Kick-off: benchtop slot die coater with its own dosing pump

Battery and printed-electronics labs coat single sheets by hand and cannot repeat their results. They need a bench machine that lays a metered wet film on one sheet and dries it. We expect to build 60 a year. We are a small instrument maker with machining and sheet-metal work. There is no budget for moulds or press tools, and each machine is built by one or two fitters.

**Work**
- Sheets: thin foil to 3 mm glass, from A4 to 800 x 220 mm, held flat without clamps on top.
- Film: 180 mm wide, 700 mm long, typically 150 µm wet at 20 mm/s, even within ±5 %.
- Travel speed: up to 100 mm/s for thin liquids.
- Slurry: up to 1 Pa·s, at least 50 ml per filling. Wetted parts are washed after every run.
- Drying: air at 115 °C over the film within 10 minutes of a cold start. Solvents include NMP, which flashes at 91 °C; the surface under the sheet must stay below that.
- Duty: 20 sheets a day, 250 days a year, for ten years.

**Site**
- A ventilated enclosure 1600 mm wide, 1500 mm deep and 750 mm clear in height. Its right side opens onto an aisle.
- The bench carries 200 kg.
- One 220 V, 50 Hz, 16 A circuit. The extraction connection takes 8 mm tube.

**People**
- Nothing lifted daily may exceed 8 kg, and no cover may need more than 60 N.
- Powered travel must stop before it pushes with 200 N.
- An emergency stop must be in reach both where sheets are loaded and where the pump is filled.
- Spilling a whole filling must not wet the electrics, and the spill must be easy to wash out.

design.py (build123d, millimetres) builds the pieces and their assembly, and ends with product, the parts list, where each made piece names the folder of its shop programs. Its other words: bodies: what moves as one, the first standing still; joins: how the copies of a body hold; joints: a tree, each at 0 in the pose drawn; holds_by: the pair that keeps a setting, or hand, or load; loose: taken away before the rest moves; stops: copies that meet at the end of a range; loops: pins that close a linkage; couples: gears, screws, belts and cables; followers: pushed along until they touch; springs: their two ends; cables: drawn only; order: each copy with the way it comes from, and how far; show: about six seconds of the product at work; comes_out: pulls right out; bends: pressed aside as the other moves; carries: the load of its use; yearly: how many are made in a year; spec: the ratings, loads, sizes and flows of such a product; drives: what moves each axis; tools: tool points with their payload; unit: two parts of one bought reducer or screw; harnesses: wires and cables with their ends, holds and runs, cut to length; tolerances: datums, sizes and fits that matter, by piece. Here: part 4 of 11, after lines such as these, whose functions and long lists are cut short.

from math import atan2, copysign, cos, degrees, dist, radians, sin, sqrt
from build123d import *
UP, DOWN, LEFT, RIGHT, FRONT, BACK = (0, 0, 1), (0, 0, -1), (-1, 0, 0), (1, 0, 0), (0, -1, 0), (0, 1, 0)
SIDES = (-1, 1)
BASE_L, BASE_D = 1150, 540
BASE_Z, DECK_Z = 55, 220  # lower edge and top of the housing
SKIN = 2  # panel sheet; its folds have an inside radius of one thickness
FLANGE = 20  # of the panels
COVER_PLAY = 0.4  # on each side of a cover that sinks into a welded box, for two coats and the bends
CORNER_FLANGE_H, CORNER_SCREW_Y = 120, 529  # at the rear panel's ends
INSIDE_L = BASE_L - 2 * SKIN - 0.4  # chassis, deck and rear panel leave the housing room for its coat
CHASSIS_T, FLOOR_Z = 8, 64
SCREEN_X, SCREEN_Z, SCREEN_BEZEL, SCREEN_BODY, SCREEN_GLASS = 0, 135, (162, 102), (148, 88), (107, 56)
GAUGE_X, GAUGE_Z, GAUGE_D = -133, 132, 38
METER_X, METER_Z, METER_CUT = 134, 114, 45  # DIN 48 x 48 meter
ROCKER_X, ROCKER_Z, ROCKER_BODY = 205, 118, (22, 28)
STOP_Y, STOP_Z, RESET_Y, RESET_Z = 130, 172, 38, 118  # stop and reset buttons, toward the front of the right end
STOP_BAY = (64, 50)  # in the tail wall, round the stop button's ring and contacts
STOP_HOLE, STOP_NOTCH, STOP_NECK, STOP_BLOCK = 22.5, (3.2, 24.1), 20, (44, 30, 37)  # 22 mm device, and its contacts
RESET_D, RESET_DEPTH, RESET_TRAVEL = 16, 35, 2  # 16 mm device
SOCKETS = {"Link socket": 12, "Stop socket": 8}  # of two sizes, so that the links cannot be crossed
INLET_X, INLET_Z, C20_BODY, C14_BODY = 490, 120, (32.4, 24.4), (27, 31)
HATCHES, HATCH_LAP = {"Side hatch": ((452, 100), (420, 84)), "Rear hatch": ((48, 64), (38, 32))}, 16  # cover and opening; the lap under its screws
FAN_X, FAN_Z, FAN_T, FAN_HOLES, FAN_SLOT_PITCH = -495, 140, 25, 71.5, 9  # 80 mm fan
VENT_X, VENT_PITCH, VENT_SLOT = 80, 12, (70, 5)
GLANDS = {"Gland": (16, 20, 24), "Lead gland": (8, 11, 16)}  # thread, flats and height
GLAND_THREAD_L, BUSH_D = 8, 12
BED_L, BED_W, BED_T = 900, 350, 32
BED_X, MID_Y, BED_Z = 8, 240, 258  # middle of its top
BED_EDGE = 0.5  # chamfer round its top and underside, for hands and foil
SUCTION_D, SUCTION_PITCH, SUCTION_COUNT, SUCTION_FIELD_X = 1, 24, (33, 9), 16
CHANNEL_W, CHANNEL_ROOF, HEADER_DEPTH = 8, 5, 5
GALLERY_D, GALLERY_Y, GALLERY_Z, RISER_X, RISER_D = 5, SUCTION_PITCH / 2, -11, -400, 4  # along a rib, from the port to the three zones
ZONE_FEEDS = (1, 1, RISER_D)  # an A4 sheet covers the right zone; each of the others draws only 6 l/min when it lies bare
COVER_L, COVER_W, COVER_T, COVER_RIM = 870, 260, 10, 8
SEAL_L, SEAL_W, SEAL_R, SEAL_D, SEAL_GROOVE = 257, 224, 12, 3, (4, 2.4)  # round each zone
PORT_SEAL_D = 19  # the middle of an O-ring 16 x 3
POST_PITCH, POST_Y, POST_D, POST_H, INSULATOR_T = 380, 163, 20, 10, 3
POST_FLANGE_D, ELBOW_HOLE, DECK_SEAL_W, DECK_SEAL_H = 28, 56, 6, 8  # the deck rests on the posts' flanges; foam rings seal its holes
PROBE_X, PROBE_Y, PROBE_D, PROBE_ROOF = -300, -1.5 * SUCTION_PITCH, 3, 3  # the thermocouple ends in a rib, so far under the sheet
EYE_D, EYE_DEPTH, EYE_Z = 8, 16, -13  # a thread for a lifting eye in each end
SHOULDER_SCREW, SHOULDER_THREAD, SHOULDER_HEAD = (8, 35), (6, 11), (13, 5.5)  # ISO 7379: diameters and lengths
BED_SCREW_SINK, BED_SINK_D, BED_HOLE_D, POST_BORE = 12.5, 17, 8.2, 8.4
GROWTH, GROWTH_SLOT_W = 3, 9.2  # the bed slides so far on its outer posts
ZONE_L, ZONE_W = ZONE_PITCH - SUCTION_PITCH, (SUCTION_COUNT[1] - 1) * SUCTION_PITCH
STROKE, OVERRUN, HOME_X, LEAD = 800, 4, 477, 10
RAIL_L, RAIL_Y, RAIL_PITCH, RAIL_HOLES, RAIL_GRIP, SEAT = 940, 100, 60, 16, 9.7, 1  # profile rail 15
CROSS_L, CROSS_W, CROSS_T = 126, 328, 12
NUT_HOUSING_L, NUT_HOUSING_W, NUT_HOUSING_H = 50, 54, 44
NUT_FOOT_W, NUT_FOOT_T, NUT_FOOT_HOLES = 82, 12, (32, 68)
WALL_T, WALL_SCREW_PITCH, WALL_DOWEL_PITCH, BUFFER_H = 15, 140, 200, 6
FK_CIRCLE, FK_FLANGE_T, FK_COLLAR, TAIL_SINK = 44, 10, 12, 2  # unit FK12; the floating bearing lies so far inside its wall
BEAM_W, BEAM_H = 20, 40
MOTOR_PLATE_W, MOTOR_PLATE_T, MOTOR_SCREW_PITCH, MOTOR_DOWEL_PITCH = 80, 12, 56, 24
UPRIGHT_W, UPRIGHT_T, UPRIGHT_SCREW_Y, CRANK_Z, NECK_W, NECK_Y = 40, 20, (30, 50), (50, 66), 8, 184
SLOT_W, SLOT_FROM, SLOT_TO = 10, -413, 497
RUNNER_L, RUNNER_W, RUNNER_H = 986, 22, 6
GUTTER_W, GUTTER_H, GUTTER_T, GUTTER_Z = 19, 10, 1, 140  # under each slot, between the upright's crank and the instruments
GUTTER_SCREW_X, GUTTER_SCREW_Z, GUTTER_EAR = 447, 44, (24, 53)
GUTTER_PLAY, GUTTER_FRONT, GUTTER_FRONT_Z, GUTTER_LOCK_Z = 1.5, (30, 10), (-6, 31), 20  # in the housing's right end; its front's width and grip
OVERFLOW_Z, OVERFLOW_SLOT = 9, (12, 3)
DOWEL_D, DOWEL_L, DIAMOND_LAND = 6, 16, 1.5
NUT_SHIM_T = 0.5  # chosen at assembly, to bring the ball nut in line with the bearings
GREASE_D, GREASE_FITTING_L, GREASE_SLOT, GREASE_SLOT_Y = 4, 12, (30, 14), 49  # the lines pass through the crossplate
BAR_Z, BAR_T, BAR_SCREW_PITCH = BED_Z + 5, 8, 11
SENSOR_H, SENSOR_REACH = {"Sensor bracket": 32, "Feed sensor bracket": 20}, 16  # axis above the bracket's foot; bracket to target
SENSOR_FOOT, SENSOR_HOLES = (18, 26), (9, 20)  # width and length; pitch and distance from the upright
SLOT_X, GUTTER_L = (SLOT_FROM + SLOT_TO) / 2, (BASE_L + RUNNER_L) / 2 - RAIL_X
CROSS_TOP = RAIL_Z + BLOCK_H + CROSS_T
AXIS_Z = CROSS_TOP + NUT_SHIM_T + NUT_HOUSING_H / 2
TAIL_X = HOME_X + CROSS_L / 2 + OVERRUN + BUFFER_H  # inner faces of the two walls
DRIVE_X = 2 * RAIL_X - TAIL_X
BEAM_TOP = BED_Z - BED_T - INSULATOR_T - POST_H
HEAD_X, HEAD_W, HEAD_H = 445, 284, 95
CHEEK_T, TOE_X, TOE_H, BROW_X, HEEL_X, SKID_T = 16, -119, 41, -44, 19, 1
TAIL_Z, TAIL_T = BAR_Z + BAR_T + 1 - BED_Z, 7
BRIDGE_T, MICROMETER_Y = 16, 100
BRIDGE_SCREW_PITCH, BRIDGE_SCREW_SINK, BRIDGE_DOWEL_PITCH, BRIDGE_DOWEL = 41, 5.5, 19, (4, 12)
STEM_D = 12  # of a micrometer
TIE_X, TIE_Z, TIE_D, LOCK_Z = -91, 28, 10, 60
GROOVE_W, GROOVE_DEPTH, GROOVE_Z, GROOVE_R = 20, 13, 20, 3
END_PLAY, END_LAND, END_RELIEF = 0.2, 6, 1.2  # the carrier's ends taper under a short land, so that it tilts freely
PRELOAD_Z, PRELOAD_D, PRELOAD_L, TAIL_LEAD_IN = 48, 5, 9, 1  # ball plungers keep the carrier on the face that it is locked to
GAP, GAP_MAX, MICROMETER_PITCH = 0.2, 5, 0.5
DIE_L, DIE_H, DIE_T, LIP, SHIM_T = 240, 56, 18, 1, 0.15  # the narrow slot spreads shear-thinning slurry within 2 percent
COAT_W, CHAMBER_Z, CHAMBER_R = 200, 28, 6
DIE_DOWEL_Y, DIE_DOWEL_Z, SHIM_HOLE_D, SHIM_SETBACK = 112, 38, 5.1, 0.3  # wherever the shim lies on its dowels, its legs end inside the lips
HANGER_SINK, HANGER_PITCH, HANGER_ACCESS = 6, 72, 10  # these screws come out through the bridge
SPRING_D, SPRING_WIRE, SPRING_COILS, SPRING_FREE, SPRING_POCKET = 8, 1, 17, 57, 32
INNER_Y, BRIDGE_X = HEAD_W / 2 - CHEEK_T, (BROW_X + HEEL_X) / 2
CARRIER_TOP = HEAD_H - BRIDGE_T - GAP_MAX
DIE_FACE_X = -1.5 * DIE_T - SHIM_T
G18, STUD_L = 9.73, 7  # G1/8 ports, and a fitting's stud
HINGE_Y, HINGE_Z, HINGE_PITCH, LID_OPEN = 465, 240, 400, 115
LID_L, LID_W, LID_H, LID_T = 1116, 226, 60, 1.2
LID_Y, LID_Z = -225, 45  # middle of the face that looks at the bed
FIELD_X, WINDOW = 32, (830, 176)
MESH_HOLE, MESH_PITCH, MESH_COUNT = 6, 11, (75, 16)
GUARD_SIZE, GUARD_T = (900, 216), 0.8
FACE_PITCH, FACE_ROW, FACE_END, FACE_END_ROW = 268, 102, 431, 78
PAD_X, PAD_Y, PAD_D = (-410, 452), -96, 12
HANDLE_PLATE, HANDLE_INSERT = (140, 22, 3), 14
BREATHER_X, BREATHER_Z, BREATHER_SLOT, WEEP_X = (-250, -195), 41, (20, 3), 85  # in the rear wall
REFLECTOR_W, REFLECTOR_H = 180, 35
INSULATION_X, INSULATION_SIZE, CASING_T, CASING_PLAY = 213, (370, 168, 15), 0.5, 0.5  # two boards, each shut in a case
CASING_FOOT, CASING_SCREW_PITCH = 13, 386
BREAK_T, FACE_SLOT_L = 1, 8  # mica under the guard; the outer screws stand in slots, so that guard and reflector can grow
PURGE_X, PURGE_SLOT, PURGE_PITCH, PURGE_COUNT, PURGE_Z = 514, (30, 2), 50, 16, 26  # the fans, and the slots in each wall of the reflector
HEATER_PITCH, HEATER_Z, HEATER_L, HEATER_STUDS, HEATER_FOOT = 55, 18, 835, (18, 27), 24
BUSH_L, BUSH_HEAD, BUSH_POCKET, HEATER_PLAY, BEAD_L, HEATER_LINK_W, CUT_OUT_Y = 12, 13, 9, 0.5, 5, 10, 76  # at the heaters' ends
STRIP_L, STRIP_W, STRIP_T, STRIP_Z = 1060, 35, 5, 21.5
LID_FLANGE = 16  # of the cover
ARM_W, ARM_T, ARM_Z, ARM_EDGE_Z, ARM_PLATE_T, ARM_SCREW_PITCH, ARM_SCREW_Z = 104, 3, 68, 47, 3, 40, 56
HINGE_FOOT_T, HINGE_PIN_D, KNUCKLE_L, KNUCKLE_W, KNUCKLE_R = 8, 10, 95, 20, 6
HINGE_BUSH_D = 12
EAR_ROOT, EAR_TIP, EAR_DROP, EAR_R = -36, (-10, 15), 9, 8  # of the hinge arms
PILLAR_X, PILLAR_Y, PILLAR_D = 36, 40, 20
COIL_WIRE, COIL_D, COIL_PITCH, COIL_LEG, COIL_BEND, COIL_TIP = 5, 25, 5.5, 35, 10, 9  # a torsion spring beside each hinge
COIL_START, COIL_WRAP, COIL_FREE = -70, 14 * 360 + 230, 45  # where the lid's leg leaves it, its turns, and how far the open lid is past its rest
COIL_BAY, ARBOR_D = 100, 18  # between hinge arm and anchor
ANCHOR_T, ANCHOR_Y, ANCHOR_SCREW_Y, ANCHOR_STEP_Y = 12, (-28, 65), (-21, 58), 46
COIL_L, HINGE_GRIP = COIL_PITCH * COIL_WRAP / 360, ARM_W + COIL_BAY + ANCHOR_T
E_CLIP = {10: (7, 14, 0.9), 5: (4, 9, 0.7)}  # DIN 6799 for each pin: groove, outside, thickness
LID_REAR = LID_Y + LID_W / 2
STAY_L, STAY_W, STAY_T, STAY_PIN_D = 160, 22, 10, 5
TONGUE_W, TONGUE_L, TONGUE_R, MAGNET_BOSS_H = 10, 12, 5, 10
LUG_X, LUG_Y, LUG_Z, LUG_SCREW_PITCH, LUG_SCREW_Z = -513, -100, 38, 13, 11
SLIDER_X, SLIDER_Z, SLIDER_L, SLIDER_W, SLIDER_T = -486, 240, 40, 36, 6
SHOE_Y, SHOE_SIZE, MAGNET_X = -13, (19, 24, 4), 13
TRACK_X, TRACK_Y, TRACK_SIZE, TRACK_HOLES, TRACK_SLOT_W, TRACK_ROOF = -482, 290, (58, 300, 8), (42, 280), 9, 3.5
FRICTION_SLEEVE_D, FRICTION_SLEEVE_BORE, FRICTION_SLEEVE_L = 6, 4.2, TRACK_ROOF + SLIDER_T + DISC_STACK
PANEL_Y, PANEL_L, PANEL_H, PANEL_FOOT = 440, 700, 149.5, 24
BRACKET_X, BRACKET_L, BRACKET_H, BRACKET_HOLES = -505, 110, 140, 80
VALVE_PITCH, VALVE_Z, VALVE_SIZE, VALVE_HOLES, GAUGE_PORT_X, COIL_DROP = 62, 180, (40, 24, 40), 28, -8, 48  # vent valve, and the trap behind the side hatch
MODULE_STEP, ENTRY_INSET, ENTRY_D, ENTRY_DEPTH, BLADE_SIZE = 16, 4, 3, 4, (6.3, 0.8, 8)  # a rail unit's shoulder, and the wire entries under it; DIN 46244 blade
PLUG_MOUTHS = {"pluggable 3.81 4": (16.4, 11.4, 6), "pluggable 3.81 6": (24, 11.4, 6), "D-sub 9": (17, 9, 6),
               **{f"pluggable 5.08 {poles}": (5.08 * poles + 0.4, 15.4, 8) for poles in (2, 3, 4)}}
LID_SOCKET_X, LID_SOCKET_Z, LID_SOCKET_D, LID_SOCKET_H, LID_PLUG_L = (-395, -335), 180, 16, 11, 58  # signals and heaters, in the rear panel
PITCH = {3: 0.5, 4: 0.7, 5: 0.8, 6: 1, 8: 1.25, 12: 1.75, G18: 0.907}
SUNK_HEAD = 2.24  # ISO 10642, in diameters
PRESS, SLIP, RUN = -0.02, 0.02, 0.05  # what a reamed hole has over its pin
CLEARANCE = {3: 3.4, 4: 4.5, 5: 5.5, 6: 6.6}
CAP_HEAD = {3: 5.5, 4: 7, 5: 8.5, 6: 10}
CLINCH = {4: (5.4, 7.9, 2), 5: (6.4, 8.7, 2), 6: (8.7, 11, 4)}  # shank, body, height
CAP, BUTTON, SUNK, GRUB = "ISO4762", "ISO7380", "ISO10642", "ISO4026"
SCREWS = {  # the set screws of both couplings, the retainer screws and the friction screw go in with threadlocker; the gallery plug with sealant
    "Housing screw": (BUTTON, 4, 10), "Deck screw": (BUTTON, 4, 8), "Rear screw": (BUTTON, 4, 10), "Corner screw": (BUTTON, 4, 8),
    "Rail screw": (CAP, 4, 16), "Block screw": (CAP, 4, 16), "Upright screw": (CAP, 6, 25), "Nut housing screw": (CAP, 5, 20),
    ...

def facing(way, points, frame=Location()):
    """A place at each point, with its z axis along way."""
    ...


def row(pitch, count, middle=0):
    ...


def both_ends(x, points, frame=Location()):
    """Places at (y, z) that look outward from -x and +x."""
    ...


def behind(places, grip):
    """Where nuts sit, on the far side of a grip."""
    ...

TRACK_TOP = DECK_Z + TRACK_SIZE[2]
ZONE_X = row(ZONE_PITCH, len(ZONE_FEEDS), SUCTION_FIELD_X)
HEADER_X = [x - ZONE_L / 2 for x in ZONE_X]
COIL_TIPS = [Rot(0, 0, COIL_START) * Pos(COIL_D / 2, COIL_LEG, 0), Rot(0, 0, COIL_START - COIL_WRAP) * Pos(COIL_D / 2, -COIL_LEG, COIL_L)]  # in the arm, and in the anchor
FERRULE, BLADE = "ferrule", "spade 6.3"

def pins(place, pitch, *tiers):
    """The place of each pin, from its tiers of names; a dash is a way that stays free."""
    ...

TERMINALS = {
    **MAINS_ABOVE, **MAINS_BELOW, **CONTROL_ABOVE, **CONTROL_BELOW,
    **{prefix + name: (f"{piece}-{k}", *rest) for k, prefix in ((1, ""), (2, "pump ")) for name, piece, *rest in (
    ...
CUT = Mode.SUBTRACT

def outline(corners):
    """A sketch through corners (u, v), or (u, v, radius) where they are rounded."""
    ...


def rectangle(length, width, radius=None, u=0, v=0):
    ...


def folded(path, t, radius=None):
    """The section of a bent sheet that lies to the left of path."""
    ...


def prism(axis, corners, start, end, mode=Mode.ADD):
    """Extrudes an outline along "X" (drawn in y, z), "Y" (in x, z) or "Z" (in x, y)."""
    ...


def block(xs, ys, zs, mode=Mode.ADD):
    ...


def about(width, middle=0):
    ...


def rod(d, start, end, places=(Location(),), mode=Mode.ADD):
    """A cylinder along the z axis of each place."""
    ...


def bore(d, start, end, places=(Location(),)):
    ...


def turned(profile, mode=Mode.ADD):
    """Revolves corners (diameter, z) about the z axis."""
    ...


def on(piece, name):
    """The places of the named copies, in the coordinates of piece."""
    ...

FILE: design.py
def clear(piece, *screws):
    """Clearance holes for these screws, countersunk where their heads ask for it."""
    for name in screws:
        kind, d, length = SCREWS[name]
        bore(CLEARANCE[d], -length, 0, on(piece, name))
        if kind == SUNK:
            with Locations(*on(piece, name)):
                Cone(d / 2, SUNK_HEAD * d / 2, (SUNK_HEAD - 1) * d / 2, align=(Align.CENTER, Align.CENTER, Align.MAX), mode=CUT)


def counterbore(piece, name, depth):
    clear(piece, name)
    bore(CAP_HEAD[SCREWS[name][1]] + 1, 0, depth, on(piece, name))


def tap(piece, *screws, through=False):
    """Threads for these screws: two pitches past the tip, in a hole that is two pitches deeper again."""
    for name in screws:
        _, d, length = SCREWS[name]
        depth = length + (10 if through else 2 * PITCH[d])
        bore(d - PITCH[d], -depth - 2 * PITCH[d], 0, on(piece, name))
        bore(d, -depth, 2, on(piece, name))


def dowel_holes(piece, names=("Frame dowel", "Diamond dowel"), d=DOWEL_D, length=DOWEL_L):
    """Reamed blind, in a deeper pilot, for dowels that are pressed into the mating piece."""
    for name in names:
        bore(d + SLIP, 0, length + 2, on(piece, name))
        bore(d - 0.2, 0, length + 5, on(piece, name))


def stop_hole(places, start, end):
    """IEC 60947-5-1, with the notch that keeps the button from turning."""
    width, across = STOP_NOTCH
    bore(STOP_HOLE, start, end, places)
    with Locations(*places), Locations((0, (across - STOP_HOLE / 2) / 2, (start + end) / 2)):
        Box(width, across - STOP_HOLE / 2, end - start, mode=CUT)


def hatch_openings(piece, hatch):
    for place in on(piece, hatch):
        extrude(place * outline(rectangle(*HATCHES[hatch][1], 5)), 2 * SKIN, both=True, mode=CUT)
    bore(CLINCH[4][0], -SKIN, 0, on(piece, "Hatch nut"))


def socket_holes(piece):
    for name, d in SOCKETS.items():
        bore(d + 0.3, -SKIN, 0, on(piece, name))


def lead_in(d, places, width=0.5):
    """A chamfer on the mouth of a seat, which looks along z of each place."""
    with Locations(*places):
        Cone(d / 2, d / 2 + width, width, align=(Align.CENTER, Align.CENTER, Align.MAX), mode=CUT)


def terminals(piece):
    """The wire entries, blades and sockets of a bought unit."""
    for copy, by, place, *layout in TERMINALS.values():
        if copy != piece + "-1":
            continue
        if by in PLUG_MOUTHS:
            with Locations(place):
                Box(*PLUG_MOUTHS[by], align=(Align.CENTER, Align.CENTER, Align.MAX), mode=CUT)
        elif by == BLADE:
            with Locations(*pins(place, *layout).values()):
                Box(*BLADE_SIZE, align=(Align.CENTER, Align.CENTER, Align.MIN))
        elif by == FERRULE:
            bore(ENTRY_D, -ENTRY_DEPTH, 0, list(pins(place, *layout).values()))


# ---------------------------------------------------------------- base and housing
CHASSIS_OUTLINE = rectangle(INSIDE_L, BASE_D - 2 * SKIN, 4)


def rail_seats():
    """For rail 15, with a datum shoulder in front."""
    return [rectangle(RAIL_L + 14, 20, 6, rail.position.X, rail.position.Y + 2.5) for rail in on("Chassis", "Rail")]


def make_chassis():
    """The floor of the machine; its foot threads take eye bolts for lifting"""
    with BuildPart() as chassis:
        prism("Z", CHASSIS_OUTLINE, -CHASSIS_T, 0)
        for seat in rail_seats():
            prism("Z", seat, -SEAT, 0, CUT)
        bore(12, 0, FLOOR_Z, on("Chassis", "Levelling foot"))
        bore(4, -CHASSIS_T, 0, on("Chassis", "Rubber mount"))
        bore(DOWEL_D + PRESS, 0, CHASSIS_T, on("Chassis", "Frame dowel") + on("Chassis", "Diamond dowel"))
        tap("Chassis", "Rail screw", "Sensor screw", "Panel screw", "Earth screw", "Duct screw", "Harness screw", through=True)
        tap("Chassis", "Housing screw", "Rear screw")
        clear("Chassis", "Frame screw", "Pillar screw")
    return chassis.part


def make_housing():
    """Its instruments are wired from above, before the deck goes in."""
    half = BASE_L / 2
    cutouts = [(SCREEN_X, SCREEN_Z, SCREEN_BODY, 1), (METER_X, METER_Z, (METER_CUT, METER_CUT), 0.3), (ROCKER_X, ROCKER_Z, ROCKER_BODY, 0.2)]
    with BuildPart() as housing:
        prism("Z", folded([(-half, BASE_D), (-half, 0), (half, 0), (half, BASE_D)], SKIN), 0, DECK_Z - BASE_Z)
        for x, z, (width, height), play in cutouts:
            prism("Y", rectangle(width + play, height + play, None, x, z - BASE_Z), 0, SKIN, CUT)
        bore(GAUGE_D + 0.5, -SKIN, 0, on("Housing", "Vacuum gauge"))
        stop_hole(on("Housing", "Stop button")[:1], -SKIN, 0)
        bore(RESET_D + 0.2, -SKIN, 0, on("Housing", "Reset button"))
        hatch_openings("Housing", "Side hatch")
        for _, y, z in (gutter.position for gutter in on("Housing", "Gutter")):
            prism("X", rectangle(GUTTER_W + 2 * GUTTER_PLAY, GUTTER_H + 2 * GUTTER_PLAY, 1, y, z + GUTTER_H / 2), half - SKIN, half, CUT)
        bore(CLINCH[4][0], -SKIN, 0, on("Housing", "Gutter nut"))
        socket_holes("Housing")
        bore(4, 0, SKIN, on("Housing", "Earth stud"))
        clear("Housing", "Housing screw", "Deck screw", "Corner screw")
    return housing.part

def make_deck():
    depth = BASE_D - 2 * SKIN
    with BuildPart() as deck:
        for axis, span, run in (("X", depth, INSIDE_L), ("Y", INSIDE_L, depth)):  # four flanges, relieved at the corners
            prism(axis, folded([(span / 2, -FLANGE), (span / 2, 0), (-span / 2, 0), (-span / 2, -FLANGE)], SKIN), *about(run - 4 * SKIN))
        with BuildSketch():
            with Locations(*[(SLOT_X, y) for y in row(2 * NECK_Y, 2, MID_Y - BASE_D / 2)]):
                SlotOverall(SLOT_TO - SLOT_FROM, SLOT_W)
        extrude(amount=-SKIN, mode=CUT)
        bore(POST_D + 2, 0, POST_H, on("Deck", "Bed post"))
        bore(POST_D + 2, 0, FLANGE, on("Deck", "Thermocouple"))
        bore(ELBOW_HOLE, 0, FLANGE, on("Deck", "Bed elbow"))
        bore(BUSH_D, -SKIN, 0, on("Deck", "Deck grommet"))
        bore(4, 0, SKIN, on("Deck", "Earth stud"))
        bore(CLINCH[4][0], -SKIN, 0, on("Deck", "Deck nut"))
        bore(CLINCH[6][0], -SKIN, 0, on("Deck", "Hinge nut"))
        bore(3, 0, SKIN, on("Deck", "Brush stud"))
        clear("Deck", "Hinge screw")
    return deck.part


def gutter_section(width, height, middle=0):
    left, right = about(width, middle)
    return folded([(left, height), (left, 0), (right, 0), (right, height)], GUTTER_T)


def make_gutter_runner():
    """Hangs from a beam, and guides a gutter"""
    width, height = GUTTER_EAR
    with BuildPart() as runner:
        prism("X", gutter_section(RUNNER_W, RUNNER_H, -RUNNER_W / 2), *about(RUNNER_L))
        for left, right in (about(width, x) for x in row(2 * GUTTER_SCREW_X, 2)):  # ears, beyond the upright's travel
            prism("Y", [(left, RUNNER_H), (right, RUNNER_H), (right, height, 4), (left, height, 4)], -GUTTER_T, 0)
        clear("Gutter runner", "Gutter screw")
    return runner.part


def make_gutter():
    """Catches what runs through a deck slot. It holds nearly two syringes full, and is drawn out of the right end to be washed"""
    with BuildPart() as gutter:
        prism("X", gutter_section(GUTTER_W, GUTTER_H), -GUTTER_L, 0)
    return gutter.part


def make_gutter_end():
    with BuildPart() as end:
        prism("X", gutter_section(GUTTER_W, GUTTER_H)[4:], *about(GUTTER_T))
    return end.part


def make_gutter_front():
    """With a grip. Its slot lies under the gutter's rim, so that a full gutter spills outside the housing"""
    (width, grip), (low, high) = GUTTER_FRONT, GUTTER_FRONT_Z
    with BuildPart() as front:
        prism("Y", folded([(grip, high), (0, high), (0, low)], SKIN), *about(width))
        with BuildSketch(Plane.YZ):
            with Locations((0, OVERFLOW_Z)):
                SlotOverall(*OVERFLOW_SLOT)
        extrude(amount=SKIN, mode=CUT)
        clear("Gutter front", "Gutter lock screw")
    return front.part


def make_side_hatch():
    """Before servo, vacuum pump, trap and the bed's connections"""
    with BuildPart() as hatch:
        prism("Z", rectangle(*HATCHES["Side hatch"][0], 5), 0, SKIN)
        with BuildSketch():  # the trap's bowl is seen through these
            with Locations((on("Side hatch", "Filter trap")[0].position.X - VALVE_SIZE[2] / 2, 0)), GridLocations(FAN_SLOT_PITCH, 0, 2, 1):
                SlotOverall(*VENT_SLOT, rotation=90)
        extrude(amount=SKIN, mode=CUT)
        bore(8, 0, 60, on("Side hatch", "Relief valve"))  # a screwdriver sets the vacuum through this
        clear("Side hatch", "Hatch screw")
    return hatch.part


def make_rear_hatch():
    """One each before breaker, limiter and grease nipple"""
    with BuildPart() as hatch:
        prism("Z", rectangle(*HATCHES["Rear hatch"][0], 5), 0, SKIN)
        clear("Rear hatch", "Hatch screw")
    return hatch.part


def make_rear_panel():
    """Comes off for service, with inlet and exhaust port; the lid's two sockets unscrew from outside. Its fan blows filtered air in, so that no vapour is drawn down the deck's slots"""
    half = INSIDE_L / 2
    with BuildPart() as panel:
        with BuildSketch():
            RectangleRounded(INSIDE_L, DECK_Z - BASE_Z, 2)
            with GridLocations(INSIDE_L, 0, 2, 1):  # reliefs beside the flanges
                RectangleRounded(8 * SKIN, CORNER_FLANGE_H + 2 * SKIN, 1, mode=CUT)
        extrude(amount=-SKIN)
        prism("Y", folded([(half, -FLANGE), (half, 0), (-half, 0), (-half, -FLANGE)], SKIN), *about(CORNER_FLANGE_H))
        with BuildSketch():
            with Locations((-VENT_X, 0)), GridLocations(VENT_PITCH, 0, 16, 1):
                SlotOverall(*VENT_SLOT, rotation=90)
            with Locations((-FAN_X, FAN_Z - (BASE_Z + DECK_Z) / 2)), GridLocations(FAN_SLOT_PITCH, 0, 7, 1):
                SlotOverall(*VENT_SLOT, rotation=90)
            with Locations(on("Rear panel", "Mains inlet")[0].position):
                Rectangle(C20_BODY[0] + 0.2, C20_BODY[1] + 0.2)
        extrude(amount=-SKIN, mode=CUT)
        bore(CLINCH[4][0], -SKIN, 0, on("Rear panel", "Corner nut"))
        bore(LID_SOCKET_D + 0.3, -SKIN, 0, on("Rear panel", "Lid socket nut"))
        bore(16.3, -SKIN, 0, on("Rear panel", "Exhaust union"))
        hatch_openings("Rear panel", "Rear hatch")
        bore(4, 0, SKIN, on("Rear panel", "Earth stud"))
        clear("Rear panel", "Rear screw", "Fan screw")
    return panel.part


def make_control_plate():
    """Carries the servo drive and the rail of control gear, and walls them off from the deck's slots"""
    with BuildPart() as plate:
        prism("X", folded([(-PANEL_FOOT, 0), (0, 0), (0, PANEL_H)], SKIN), *about(PANEL_L))
        bore(CLINCH[4][0], -SKIN, 0, on("Control plate", "Gear nut"))
        clear("Control plate", "Panel screw")
    return plate.part


def make_vacuum_bracket():
    """Carries the trap, the vent valve, and the sockets for lid switch and thermocouple"""
    with BuildPart() as bracket:
        prism("X", folded([(-PANEL_FOOT, 0), (0, 0), (0, BRACKET_H)], SKIN), *about(BRACKET_L))
        bore(16, -SKIN, 0, on("Vacuum bracket", "Filter trap") + on("Vacuum bracket", "Vent valve"))  # for their hose ports
        bore(SOCKETS["Stop socket"] + 0.3, -SKIN, 0, on("Vacuum bracket", "Deck socket nut"))
        clear("Vacuum bracket", "Panel screw", "Valve screw")
    return bracket.part


# ---------------------------------------------------------------- traverse
def make_drive_wall():
    with BuildPart() as wall:
        block(about(WALL_T), about(2 * POST_Y + BEAM_W), (0, BEAM_TOP - BEAM_H - FLOOR_Z))
        bore(36, -WALL_T, 0, on("Drive wall", "Fixed bearing"))  # FK 12 mount
        lead_in(36, on("Drive wall", "Fixed bearing"))
        dowel_holes("Drive wall")
        bore(4, -WALL_T, 0, on("Drive wall", "Buffer"))
        tap("Drive wall", "Bearing screw", "Harness screw", through=True)
        tap("Drive wall", "Frame screw", "Beam screw")
    return wall.part


def make_tail_wall():
    with BuildPart() as wall:
        block(about(WALL_T), about(2 * POST_Y + BEAM_W), (0, BEAM_TOP - BEAM_H - FLOOR_Z))
        bore(26, -TAIL_SINK, 10, on("Tail wall", "Tail bearing outer"))  # H7 seat in which bearing 6000 floats
        lead_in(26, behind(on("Tail wall", "Tail bearing outer"), TAIL_SINK))
        prism("X", rectangle(*STOP_BAY, 8, STOP_Y - MID_Y, STOP_Z - FLOOR_Z), *about(WALL_T), CUT)
        dowel_holes("Tail wall")
        bore(20, 0, WALL_T, on("Tail wall", "Tail bearing outer"))
        bore(4, -WALL_T, 0, on("Tail wall", "Buffer"))
        tap("Tail wall", "Harness screw", through=True)
        tap("Tail wall", "Frame screw", "Beam screw")
    return wall.part


def make_motor_plate():
    half, top = MOTOR_PLATE_W / 2, AXIS_Z - FLOOR_Z + 38
    with BuildPart() as plate:
        prism("X", [(-half, 0), (half, 0), (half, top, 6), (-half, top, 6)], *about(MOTOR_PLATE_T))
        bore(50, 0, MOTOR_PLATE_T, on("Motor plate", "Servo case"))  # spigot of servo 60
        lead_in(50, behind(on("Motor plate", "Servo case"), 0))
        dowel_holes("Motor plate")
        tap("Motor plate", "Servo screw", through=True)
        tap("Motor plate", "Frame screw")
    return plate.part


def make_beam():
    d, length = SHOULDER_THREAD
    with BuildPart() as beam:
        block(about(TAIL_X - DRIVE_X + 2 * WALL_T), about(BEAM_W), (-BEAM_H, 0))
        counterbore("Beam", "Beam screw", BEAM_H / 2)
        bore(d - PITCH[d], -length - 4 * PITCH[d], 0, on("Beam", "Bed post"))
        bore(d, -length - 2 * PITCH[d], 0, on("Beam", "Bed post"))
        bore(SCREWS["Gutter screw"][1], -BEAM_W - GUTTER_T, 0, on("Beam", "Gutter screw"))
    return beam.part


def make_crossplate():
    with BuildPart() as plate:
        prism("Z", rectangle(CROSS_L, CROSS_W, 2), -CROSS_T, 0)
        with BuildSketch():
            with Locations((0, GREASE_SLOT_Y)):
                SlotOverall(*GREASE_SLOT)
        extrude(amount=-CROSS_T, mode=CUT)
        clear("Crossplate", "Block screw", "Upright screw")
        tap("Crossplate", "Nut housing screw", "Distributor screw", through=True)
    return plate.part


def make_upright():
    """Cranked to pass behind the instruments and under the beam."""
    top, neck, heel, (under, over) = BAR_Z - CROSS_TOP, NECK_W / 2, NECK_Y - CROSS_W / 2, CRANK_Z
    toe = heel + UPRIGHT_W
    with BuildPart() as upright:
        prism("X", [(heel, 0), (toe, 0), (toe, over, 16), (neck, over, 6), (neck, top), (-neck, top), (-neck, under, 8), (heel, under, 6)], *about(UPRIGHT_T))
        tap("Upright", "Upright screw", "Bar screw")
    return upright.part


def make_nut_housing():
    half = [(NUT_FOOT_W / 2, 0), (NUT_FOOT_W / 2, NUT_FOOT_T), (NUT_HOUSING_W / 2, NUT_FOOT_T), (NUT_HOUSING_W / 2, NUT_HOUSING_H)]
    with BuildPart() as housing:
        prism("X", half + [(-y, z) for y, z in half[::-1]], *about(NUT_HOUSING_L))
        bore(28, 0, NUT_HOUSING_L, on("Nut housing", "Ball nut"))  # ball nut 16
        lead_in(28, behind(on("Nut housing", "Ball nut"), 0))
        tap("Nut housing", "Ball nut screw")
        clear("Nut housing", "Nut housing screw")
    return housing.part


def make_nut_shim():
    with BuildPart() as shim:
        prism("Z", rectangle(NUT_HOUSING_L, NUT_FOOT_W, 2), 0, NUT_SHIM_T)
        clear("Nut shim", "Nut housing screw")
    return shim.part


def make_push_bar():
    with BuildPart() as bar:
        block(about(UPRIGHT_T), about(2 * NECK_Y + NECK_W), (0, BAR_T))
        bore(DOWEL_D + PRESS, 0, BAR_T, on("Push bar", "Drive pin") + on("Push bar", "Diamond drive pin"))
        clear("Push bar", "Bar screw")
    return bar.part


def sensor_angle(piece):
    width, foot = SENSOR_FOOT
    with BuildPart() as bracket:
        prism("X", folded([(0, SENSOR_H[piece] + width / 2), (0, 0), (foot, 0)], SKIN), *about(width))
        fillet(bracket.edges().filter_by(Axis.Y).group_by(Axis.Z)[-1], 8)
        bore(8.4, -SKIN, 0, on(piece, "Sensor"))  # sensor M8
        clear(piece, "Sensor screw")
    return bracket.part


def make_sensor_bracket():
    return sensor_angle("Sensor bracket")


def make_feed_sensor_bracket():
    return sensor_angle("Feed sensor bracket")


# ---------------------------------------------------------------- bed
COVER_RECESS = rectangle(COVER_L + 0.5, COVER_W + 0.5, 10)
BED_EYES = both_ends(BED_L / 2, [(0, EYE_Z)])
GALLERY_L, GALLERY_HOLES = BED_L / 2 + HEADER_X[-1] + GALLERY_D, [(RISER_X, RISER_D), *zip(HEADER_X, ZONE_FEEDS)]


def bed_channels():
    """One under each row of suction holes in each zone"""
    return [Pos(x, y) * SlotCenterToCenter(ZONE_L, CHANNEL_W) for x in ZONE_X for y in row(SUCTION_PITCH, SUCTION_COUNT[1])]


def bed_headers():
    """Each joins the channels of one zone, and passes under the gallery"""
    return [Pos(x, 0) * SlotCenterToCenter(ZONE_W, CHANNEL_W, rotation=90) for x in HEADER_X]


def seal_grooves():
    """For the cord round each zone, and the O-ring round the port"""
    with BuildSketch() as grooves:
        for grow, mode in ((SEAL_GROOVE[0], Mode.ADD), (-SEAL_GROOVE[0], CUT)):
            with Locations(*[(x, 0) for x in ZONE_X]):
                RectangleRounded(SEAL_L + grow, SEAL_W + grow, SEAL_R + grow / 2, mode=mode)
            with Locations((RISER_X, GALLERY_Y)):
                Circle((PORT_SEAL_D + grow) / 2, mode=mode)
    return grooves.faces()


def growth_slots(width):
    """The middle screws locate the bed; these let it grow at the outer ones"""
    return [Pos(x, y) * SlotCenterToCenter(GROWTH, width) for x in row(2 * POST_PITCH, 2) for y in row(2 * POST_Y, 2)]


def make_vacuum_bed():
    recess = COVER_T - BED_T
    hollows = [(bed_channels(), recess, -CHANNEL_ROOF), (bed_headers(), recess, recess + HEADER_DEPTH), (seal_grooves(), recess, recess + SEAL_GROOVE[1]),
               (growth_slots(GROWTH_SLOT_W), -BED_T, 0), (growth_slots(BED_SINK_D), -BED_SCREW_SINK, 0)]
    with BuildPart() as bed:
        block(about(BED_L), about(BED_W), (-BED_T, 0))
        chamfer(bed.edges().filter_by(Plane.XY), BED_EDGE)
        prism("Z", COVER_RECESS, -BED_T, recess, CUT)
        for sketches, start, end in hollows:
            for sketch in sketches:
                extrude(Pos(0, 0, start) * sketch, end - start, dir=UP, mode=CUT)
        with GridLocations(0, 2 * POST_Y, 1, 2):
            CounterBoreHole(BED_HOLE_D / 2, BED_SINK_D / 2, BED_SCREW_SINK)
        bore(GALLERY_D, -GALLERY_L, 0, on("Vacuum bed", "Gallery plug"))
        for x, d in GALLERY_HOLES:
            bore(d, recess, GALLERY_Z, [Pos(x, GALLERY_Y)])
        tap("Vacuum bed", "Cover screw", "Gallery plug")
        bore(PROBE_D + 0.2, PROBE_ROOF - BED_T, 0, on("Vacuum bed", "Thermocouple"))
        bore(EYE_D - PITCH[EYE_D], -EYE_DEPTH - 2 * PITCH[EYE_D], 0, BED_EYES)
        bore(EYE_D, -EYE_DEPTH, 0, BED_EYES)
        with Locations((SUCTION_FIELD_X, 0)), GridLocations(SUCTION_PITCH, SUCTION_PITCH, *SUCTION_COUNT):
            Hole(SUCTION_D / 2, CHANNEL_ROOF)
    return bed.part


def make_channel_cover():
    """Shuts the bed's channels from below"""
    with BuildPart() as cover:
        prism("Z", rectangle(COVER_L, COVER_W, 10), 0, COVER_T)
        bore(G18, -COVER_T, 0, on("Channel cover", "Bed elbow"))  # G1/8 port
        bore(6, -COVER_T, 0, on("Channel cover", "Thermocouple"))
        clear("Channel cover", "Cover screw")
    return cover.part


def spacer(outer, inner, length, edge=0.3):
    with BuildPart() as ring:
        rod(outer, 0, length)
        chamfer(ring.edges().filter_by(GeomType.CIRCLE), edge)
        bore(inner, 0, length)
    return ring.part


def make_bed_post():
    """Stands on a beam, and carries the bed; its flange carries the middle of the deck"""
    flange, edge = DECK_Z - SKIN - BEAM_TOP, 0.3
    with BuildPart() as post:
        turned([(POST_BORE, 0), (POST_FLANGE_D - 2 * edge, 0), (POST_FLANGE_D, edge), (POST_FLANGE_D, flange), (POST_D, flange),
                (POST_D, POST_H - edge), (POST_D - 2 * edge, POST_H), (POST_BORE, POST_H)])
    return post.part


def make_insulator():
    """Keeps the bed's heat from the frame"""
    return spacer(POST_D, POST_BORE, INSULATOR_T)


# ---------------------------------------------------------------- head
def plain_cheek():
    tail = HOME_X - HEAD_X + 8
    with BuildPart() as cheek:
        prism("Y", [(TOE_X, SKID_T), (HEEL_X, SKID_T), (HEEL_X, TAIL_Z, 3.5), (tail, TAIL_Z), (tail, TAIL_Z + TAIL_T), (HEEL_X, TAIL_Z + TAIL_T, 3.5),
                    (HEEL_X, HEAD_H), (BROW_X, HEAD_H), (TOE_X, TOE_H)], -CHEEK_T, 0)
        top = HEAD_H - BRIDGE_T + GROOVE_R
        prism("Y", rectangle(GROOVE_W, top - GROOVE_Z, GROOVE_R, 0, (top + GROOVE_Z) / 2), -GROOVE_DEPTH, 0, CUT)  # guides the die carrier
        bore(DOWEL_D + 0.2, 0, 30, on("Front cheek", "Drive pin"))
        lead_in(DOWEL_D + 0.2, behind(on("Front cheek", "Drive pin"), BAR_Z - BED_Z - TAIL_Z), TAIL_LEAD_IN)
        dowel_holes("Front cheek", ["Bridge dowel"], *BRIDGE_DOWEL)
        counterbore("Front cheek", "Bridge screw", BRIDGE_SCREW_SINK)
        clear("Front cheek", "Tie screw")
        tap("Front cheek", "Lock screw")
        bore(PRELOAD_D, -1, HEEL_X, on("Front cheek", "Ball plunger"))
    return cheek.part


def make_front_cheek():
    plain = plain_cheek()
    with BuildPart() as cheek:
        add(plain)
        tap("Front cheek", "Hose clip screw")
    return cheek.part


def make_rear_cheek():
    front = plain_cheek()
    with BuildPart() as cheek:
        mirror(front, Plane.XZ)
    return cheek.part


def make_skid():
    """The head slides on two of these, so its gap follows the bed"""
    with BuildPart() as skid:
        block((TOE_X, HEEL_X), about(CHEEK_T), (0, SKID_T))
    return skid.part


def make_bridge():
    with BuildPart() as bridge:
        block((BROW_X, HEEL_X), about(2 * INNER_Y), (-BRIDGE_T, 0))
        bore(STEM_D, -BRIDGE_T, 0, on("Bridge", "Micrometer"))  # H7
        bore(HANGER_ACCESS, 0, HEAD_H, on("Bridge", "Hanger screw"))
        bore(BRIDGE_DOWEL[0] + PRESS, -2, BRIDGE_DOWEL[1], on("Bridge", "Bridge dowel"))
        tap("Bridge", "Bridge screw", "Stem screw")
    return bridge.part


def make_tie_rod():
    with BuildPart() as tie:
        Cylinder(TIE_D / 2, 2 * INNER_Y)
        chamfer(tie.edges().filter_by(GeomType.CIRCLE), 0.5)
        tap("Tie rod", "Tie screw")
    return tie.part


def make_die_carrier():
    """Its legs land in the grooves as the gap closes, so the lips are never pressed into the bed"""
    end = INNER_Y + GROOVE_DEPTH - END_PLAY
    half = [(INNER_Y, DIE_H, 5), (INNER_Y, GROOVE_Z), (end - END_RELIEF, GROOVE_Z), (end, CARRIER_TOP - END_LAND), (end, CARRIER_TOP)]
    with BuildPart() as carrier:
        prism("X", half + [(-y, *rest) for y, *rest in half[::-1]], *about(GROOVE_W - 0.06))
        chamfer(carrier.edges().filter_by(Axis.Y).group_by(Axis.Z)[0], GROOVE_R)
        bore(SPRING_D + 0.5, 0, SPRING_POCKET + GAP, on("Die carrier", "Die spring"))
        counterbore("Die carrier", "Hanger screw", HANGER_SINK)
    return carrier.part


def make_die_spring():
    """Lifts the die carrier against a micrometer"""
    return make_sleeve(SPRING_D, SPRING_D - 2 * SPRING_WIRE, SPRING_POCKET + GAP)


def die_section(face, way):
    """A die half from its parting face outward: lip land, then a flank at 45 degrees."""
    return [(face, 0), (face + way * LIP, 0), (face + way * DIE_T, DIE_T - LIP), (face + way * DIE_T, DIE_H), (face, DIE_H)]


def make_die_body():
    """The flat side of the slot, which hangs from the carrier. Both halves are bolted up, reamed together and pinned, and their lips ground in one pass"""
    with BuildPart() as body:
        prism("Y", die_section(-DIE_T / 2, 1), *about(DIE_L))
        bore(5 + PRESS, -DIE_T, DIE_T, on("Die body", "Die dowel"))
        tap("Die body", "Die bolt", through=True)
        tap("Die body", "Hanger screw")
    return body.part


def make_die_inlet_half():
    """With the port, the chamber that spreads the slurry, and its vent"""
    face = DIE_FACE_X + DIE_T
    with BuildPart() as half:
        prism("Y", die_section(face, -1), *about(DIE_L))
        with BuildSketch(Plane.XY.offset(CHAMBER_Z)):  # half-round chamber
            with Locations((face, 0)):
                SlotOverall(COAT_W, 2 * CHAMBER_R, rotation=90)
                Rectangle(CHAMBER_R, COAT_W, align=(Align.MIN, Align.CENTER), mode=Mode.INTERSECT)
        revolve(axis=Axis((face, 0, CHAMBER_Z), BACK), mode=CUT)
        port = on("Die inlet half", "Hose fitting")[:1]
        bore(G18, -9, 0, port)  # G1/8 port
        bore(8.8, -DIE_T, 0, port)
        bore(2, -DIE_T, 0, on("Die inlet half", "Vent washer"))
        tap("Die inlet half", "Vent screw")
        bore(5 + SLIP, 0, 2 * DIE_T, on("Die inlet half", "Die dowel"))
        counterbore("Die inlet half", "Die bolt", 7)
    return half.part


def make_die_shim():
    """Sets the slot's opening and the coated width"""
    half = [(COAT_W / 2, CHAMBER_Z + CHAMBER_R, CHAMBER_R), (COAT_W / 2, SHIM_SETBACK), (DIE_L / 2, SHIM_SETBACK), (DIE_L / 2, DIE_H)]
    with BuildPart() as shim:
        prism("X", half + [(-y, *rest) for y, *rest in half[::-1]], -DIE_T / 2 - SHIM_T, -DIE_T / 2)
        bore(SHIM_HOLE_D, 0, DIE_T, on("Die shim", "Die dowel"))
        clear("Die shim", "Die bolt")
    return shim.part


# ---------------------------------------------------------------- lid, hinges and stay
LID_SECTION = folded([(-LID_W / 2, LID_H), (-LID_W / 2, 0), (LID_W / 2, 0), (LID_W / 2, LID_H)], LID_T)


def make_lid_pan():
    with BuildPart() as pan:
        prism("X", LID_SECTION, *about(LID_L))
        prism("Z", rectangle(*WINDOW, 2, FIELD_X), 0, LID_T, CUT)
        with BuildSketch(Plane.XZ.offset(-LID_W / 2)):
            with Locations(*[(x, BREATHER_Z) for x in BREATHER_X]):
                SlotOverall(*BREATHER_SLOT)
            with Locations((WEEP_X, BREATHER_Z)):
                Circle(BREATHER_SLOT[1] / 2)
        extrude(amount=LID_T, mode=CUT)
        bore(4, 0, LID_T, on("Lid pan", "Earth stud"))
        clear("Lid pan", "Arm screw", "Face screw", "Pad screw", "Handle screw", "Lug screw", "Lid screw")
    return pan.part


def make_lid_end():
    """Welded into the pan, and dressed flush."""
    with BuildPart() as end:
        prism("X", LID_SECTION[4:], *about(LID_T))
    return end.part


def make_hinge_strip():
    """Spreads the load of the arms and of the stay's lug along the lid's rear wall"""
    with BuildPart() as strip:
        block(about(STRIP_L), (-STRIP_T, 0), about(STRIP_W))
        tap("Hinge strip", "Arm screw", "Terminal screw", "Clip screw", through=True)
        clear("Hinge strip", "Lug screw")
    return strip.part


def make_handle_plate():
    """Backs the thin wall behind the handle"""
    length, width, t = HANDLE_PLATE
    with BuildPart() as plate:
        prism("Z", rectangle(length, width, 3), 0, t)
        clear("Handle plate", "Handle screw")
    return plate.part


def make_lid_cover():
    """Two fans draw room air through filters over its slots, and blow it round the reflector and down past the heaters"""
    half = LID_W / 2 - LID_T - COVER_PLAY
    with BuildPart() as cover:
        prism("X", folded([(half, -LID_FLANGE), (half, 0), (-half, 0), (-half, -LID_FLANGE)], LID_T), *about(LID_L - 2 * LID_T - 2 * COVER_PLAY))
        with BuildSketch():
            with GridLocations(2 * PURGE_X, 0, 2, 1), GridLocations(FAN_SLOT_PITCH, 0, 7, 1):
                SlotOverall(*VENT_SLOT, rotation=90)
        extrude(amount=-LID_T, mode=CUT)
        bore(GLANDS["Gland"][0] + 0.3, -LID_T, 0, on("Lid cover", "Gland"))
        bore(3, 0, LID_T, on("Lid cover", "Cover stud"))
        bore(6.3, -LID_T, 0, on("Lid cover", "Purge switch"))
        bore(CLINCH[4][0], -LID_T, 0, on("Lid cover", "Lid nut"))
        bore(4, 0, LID_T, on("Lid cover", "Earth stud"))
        clear("Lid cover", "Purge screw")
    return cover.part


def make_heat_break():
    """A frame that parts the hot guard from the painted pan"""
    with BuildPart() as frame:
        prism("Z", rectangle(*GUARD_SIZE, 2), 0, BREAK_T)
        prism("Z", rectangle(*WINDOW, 2), 0, BREAK_T, CUT)
        clear("Heat break", "Face screw", "Pad screw")
    return frame.part


GUARD_SCREWS = [(place.position.X, place.position.Y) for place in on("Guard", "Face screw") + on("Guard", "Pad screw")]
GUARD_HOLES, GUARD_SLOTS = ([(x, y) for x, y in GUARD_SCREWS if (abs(x) > FACE_PITCH) == outer] for outer in (False, True))


def make_guard():
    holes = [Pos(x, y) * Wire.make_rect(MESH_HOLE, MESH_HOLE) for x in row(MESH_PITCH, MESH_COUNT[0]) for y in row(MESH_PITCH, MESH_COUNT[1])]
    holes += [Pos(*spot) * Wire.make_circle(CLEARANCE[4] / 2) for spot in GUARD_HOLES]
    holes += [Pos(*spot) * SlotOverall(FACE_SLOT_L, CLEARANCE[4]).wire() for spot in GUARD_SLOTS]
    with BuildPart() as guard:
        add(Solid.extrude(Face(Wire.make_rect(*GUARD_SIZE), holes), (0, 0, GUARD_T)), clean=False)
    return guard.part


def make_reflector():
    """Turns the heaters' radiation toward the bed. Fresh air enters by its slots and leaves by the guard, so no vapour rises to the heaters"""
    edge, wall, roof = GUARD_SIZE[1] / 2, REFLECTOR_W / 2, REFLECTOR_H - GUARD_T
    with BuildPart() as reflector:
        prism("X", folded([(-edge, 0), (-wall, 0), (-wall, roof), (wall, roof), (wall, 0), (edge, 0)], GUARD_T), *about(WINDOW[0]))
        with BuildSketch():
            with Locations(*GUARD_HOLES):
                Circle(CLEARANCE[4] / 2)
            with Locations(*GUARD_SLOTS[:4]):
                SlotOverall(FACE_SLOT_L, CLEARANCE[4])
        extrude(amount=GUARD_T, mode=CUT)
        with BuildSketch(Plane.XZ):
            with Locations((0, PURGE_Z)), GridLocations(PURGE_PITCH, 0, PURGE_COUNT, 1):
                SlotOverall(*PURGE_SLOT)
        extrude(amount=edge, both=True, mode=CUT)
        bore(6.3, -GUARD_T, 0, on("Reflector", "Air probe"))
        clear("Reflector", "Casing screw")
    return reflector.part

def make_insulation_case():
    """Shuts a board in on the reflector's roof, so that the purge air meets no wool"""
    end, side = (size / 2 + CASING_PLAY + CASING_T for size in INSULATION_SIZE[:2])
    top = INSULATION_SIZE[2] + CASING_T
    with BuildPart() as case:
        for axis, half, run in (("X", [(side, 0), (side, top)], end), ("Y", [(end + CASING_FOOT, CASING_T), (end, CASING_T), (end, top)], side)):
            prism(axis, folded(half + [(-u, z) for u, z in half[::-1]], CASING_T), *about(2 * run - 4 * CASING_T))
        clear("Insulation case", "Casing screw")
    return case.part


def make_heater_bracket():
    """Holds three heater ends, and shuts the reflector's end; the left one earths sheaths, guard and reflector"""
    with BuildPart() as bracket:
        prism("Y", folded([(0, REFLECTOR_H), (0, 0), (HEATER_FOOT, 0)], LID_T), *about(WINDOW[1]))
        bore(12.3, -LID_T, 0, on("Heater bracket", "Bush nut"))
        bore(6.3, 0, LID_T, facing(RIGHT, [(0, CUT_OUT_Y, HEATER_Z)]))
        bore(4, 0, LID_T, on("Heater bracket", "Heater earth stud"))
        clear("Heater bracket", "Face screw")
    return bracket.part


def make_heater_link():
    """Joins three heater studs, so that one lead feeds them"""
    with BuildPart() as link:
        with BuildSketch():
            SlotCenterToCenter(2 * HEATER_PITCH, HEATER_LINK_W)
            with GridLocations(HEATER_PITCH, 0, 3, 1):
                Circle(CLEARANCE[4] / 2, mode=CUT)
        extrude(amount=GUARD_T)
    return link.part


def make_lid_pad():
    height = HINGE_Z + LID_Z - BED_Z
    with BuildPart() as pad:
        turned([(0, 0), (PAD_D, 0), (PAD_D, height, 2), (0, height)])
        tap("Lid pad", "Pad screw")
    return pad.part


ARM_SECTION = folded([(ARM_W / 2, ARM_EDGE_Z), (ARM_W / 2, ARM_Z), (-ARM_W / 2, ARM_Z), (-ARM_W / 2, ARM_EDGE_Z)], ARM_T)


def make_hinge_arm():
    """The lower edge of its web lands on the hinge block when the lid is open."""
    turn, shoulder = radians(LID_OPEN), ARM_Z - 2 * ARM_T
    heel = (HINGE_Z - DECK_Z - HINGE_FOOT_T + ARM_Z * cos(turn)) / sin(turn)
    ear = [(heel, shoulder), (EAR_ROOT, shoulder), (EAR_ROOT, ARM_EDGE_Z), *[(y, -EAR_DROP, EAR_R) for y in EAR_TIP], (heel, shoulder - 3 * ARM_T)]
    with BuildPart() as arm:
        prism("Y", ARM_SECTION, LID_REAR, heel)
        for x in row(ARM_W - ARM_T, 2):
            prism("X", ear, *about(ARM_T, x))
        bore(HINGE_PIN_D + 0.2, *about(ARM_W), facing(RIGHT, [(0, 0, 0)]))
        bore(COIL_WIRE + 0.5, -ARM_W / 2, 0, [on("Hinge arm", "Lid spring")[0] * COIL_TIPS[0]])
    return arm.part


def make_arm_plate():
    """Welded into the arm's end on three sides, so that the flanges take the lid's moment."""
    with BuildPart() as plate:
        prism("Y", ARM_SECTION[4:], LID_REAR, LID_REAR + ARM_PLATE_T)
        clear("Arm plate", "Arm screw")
    return plate.part


def make_hinge_block():
    """Its foot is the stop of the open lid"""
    height, end, half = HINGE_Z - DECK_Z, BASE_D - SKIN - HINGE_Y, KNUCKLE_W / 2
    with BuildPart() as hinge:
        prism("X", [(-half, 0), (end, 0), (end, HINGE_FOOT_T), (half, HINGE_FOOT_T), (half, height + half, KNUCKLE_R), (-half, height + half, KNUCKLE_R)], *about(KNUCKLE_L))
        bore(HINGE_BUSH_D, -ARM_W, 0, on("Hinge block", "Hinge pin"))  # H7, for two bushes
        clear("Hinge block", "Hinge screw")
    return hinge.part


def make_lid_spring():
    """At rest where the lid is at its dead centre. Three carry 20 N m of the shut lid, and cushion it on the way to its open stop"""
    reach = COIL_BEND + COIL_TIP
    with BuildPart() as spring:
        with BuildLine() as wire:
            coil = Rot(0, 0, COIL_START) * Helix(COIL_PITCH, COIL_L, COIL_D / 2, lefthand=True, mode=Mode.PRIVATE)
            add(coil)
            for end, tip, side in zip((0, 1), COIL_TIPS, SIDES):
                FilletPolyline(coil @ end, tip.position, tip.position + (0, 0, side * reach), radius=COIL_BEND)
        with BuildSketch(COIL_TIPS[0] * Pos(0, 0, -reach)):
            Circle(COIL_WIRE / 2)
        sweep(path=wire.wire())
    return spring.part


def make_spring_arbor():
    """Guides a lid spring on its hinge pin"""
    return spacer(ARBOR_D, HINGE_PIN_D + 0.2, COIL_BAY - 1)


def make_spring_anchor():
    """Holds a lid spring's fixed leg, and the end of the hinge pin"""
    height, half, (toe, heel) = HINGE_Z - DECK_Z, KNUCKLE_W / 2, ANCHOR_Y
    with BuildPart() as anchor:
        prism("X", [(toe, 0), (heel, 0), (heel, HINGE_FOOT_T), (ANCHOR_STEP_Y, HINGE_FOOT_T, 4), (ANCHOR_STEP_Y, height, 4), (half, height + half, KNUCKLE_R),
                    (-half, height + half, KNUCKLE_R), (-half, HINGE_FOOT_T, 4), (toe, HINGE_FOOT_T)], *about(ANCHOR_T))
        bore(HINGE_PIN_D + 0.2, -2 * HINGE_GRIP, 0, on("Spring anchor", "Hinge pin")[:1])
        bore(COIL_WIRE + 0.5, 0, COIL_BAY, [on("Spring anchor", "Lid spring")[0] * COIL_TIPS[1]])
        clear("Spring anchor", "Anchor screw")
    return anchor.part


def make_hinge_pillar():
    """Takes the lid's load from a hinge block down to the chassis"""
    with BuildPart() as pillar:
        rod(PILLAR_D, 0, DECK_Z - SKIN - FLOOR_Z)
        chamfer(pillar.edges().filter_by(GeomType.CIRCLE), 0.5)
        tap("Hinge pillar", "Hinge screw", "Pillar screw")
    return pillar.part


def clevis_pin(d, grip):
    """From ground bar, with the groove of a DIN 6799 clip on each side of the grip."""
    groove, _, t = E_CLIP[d]
    end = [(d, 0), (groove, 0), (groove, t + 0.05), (d, t + 0.05), (d, 2.5), (d - 1, 3), (0, 3)]
    with BuildPart() as pin:
        turned(end + [(across, -grip - 0.6 - z) for across, z in end[::-1]])
    return pin.part


def make_hinge_pin():
    return clevis_pin(HINGE_PIN_D, HINGE_GRIP)


def make_stay_pin():
    return clevis_pin(STAY_PIN_D, STAY_W)


def make_stay_link():
    offset, half, straight = LUG_X - SLIDER_X, STAY_W / 2, 14
    edge = [(0, -STAY_T), (0, straight, 30), (offset, STAY_L - straight, 30), (offset, STAY_L + STAY_T)]
    with BuildPart() as link:
        with BuildSketch(Plane.YZ):
            with Locations((STAY_L / 2, 0)):
                SlotCenterToCenter(STAY_L, STAY_T)
                with GridLocations(STAY_L, 0, 2, 1):
                    Circle((STAY_PIN_D + RUN) / 2, mode=CUT)
        extrude(amount=STAY_L / 2, both=True)
        prism("Z", [(x + half, *rest) for x, *rest in edge] + [(x - half, *rest) for x, *rest in edge[::-1]], -STAY_T, STAY_T, Mode.INTERSECT)
        for x, y in ((0, 0), (offset, STAY_L)):  # forks
            prism("Z", rectangle(TONGUE_W + 0.4, 26, 3, x, y), -STAY_T, STAY_T, CUT)
    return link.part


def make_stay_lug():
    wall, sill, eye = LID_REAR - LUG_Y, LID_Z - LUG_Z + 2, TONGUE_R + 0.5
    face, top = wall + 8, sill + 15
    with BuildPart() as lug:
        block(about(STAY_W + 2), (wall, face), (sill, top))
        prism("X", [(wall, sill), (-eye, sill, 3.5), (-eye, -eye, TONGUE_R), (eye, -eye, TONGUE_R), (eye, 3, TONGUE_R), (face, sill + 5, 3.5), (face, top), (wall, top)], *about(TONGUE_W))
        bore(STAY_PIN_D + RUN, *about(TONGUE_W), facing(RIGHT, [(0, 0, 0)]))
        tap("Stay lug", "Lug screw")
    return lug.part


def make_stay_slider():
    pin, half = SLIDER_Z - TRACK_TOP, TONGUE_L / 2
    with BuildPart() as slider:
        block(about(SLIDER_W), about(SLIDER_L), (0, SLIDER_T))
        block(about(TRACK_SLOT_W - 0.2), about(SLIDER_L), (0.5 - TRACK_ROOF, 0))  # rib in the track's slot
        prism("X", [(-half, 0), (half, 0), (half, pin + half, TONGUE_R), (-half, pin + half, TONGUE_R)], *about(TONGUE_W))
        block(about(MAGNET_BOSS_H, MAGNET_X), (-SLIDER_L / 2, -14), (0, MAGNET_BOSS_H))  # holds the magnet for the lid switch
        bore(6.1, 0, 3, on("Stay slider", "Magnet"))
        bore(STAY_PIN_D + RUN, *about(TONGUE_W), facing(RIGHT, [(0, 0, pin)]))
        bore(FRICTION_SLEEVE_D + 0.2, 0, FRICTION_SLEEVE_L, on("Stay slider", "Friction sleeve"))
    return slider.part


def make_stay_shoe():
    """Drawn up against the track by the disc springs. With the slider it drags about 110 N, which holds what the lid springs leave over"""
    width, length, t = SHOE_SIZE
    with BuildPart() as shoe:
        prism("Z", rectangle(width, length, 3), -t, 0)
        tap("Stay shoe", "Friction screw", through=True)
    return shoe.part


def make_friction_sleeve():
    """The friction screw is tightened on it, so its length sets the springs' squeeze"""
    return spacer(FRICTION_SLEEVE_D, FRICTION_SLEEVE_BORE, FRICTION_SLEEVE_L, 0.1)
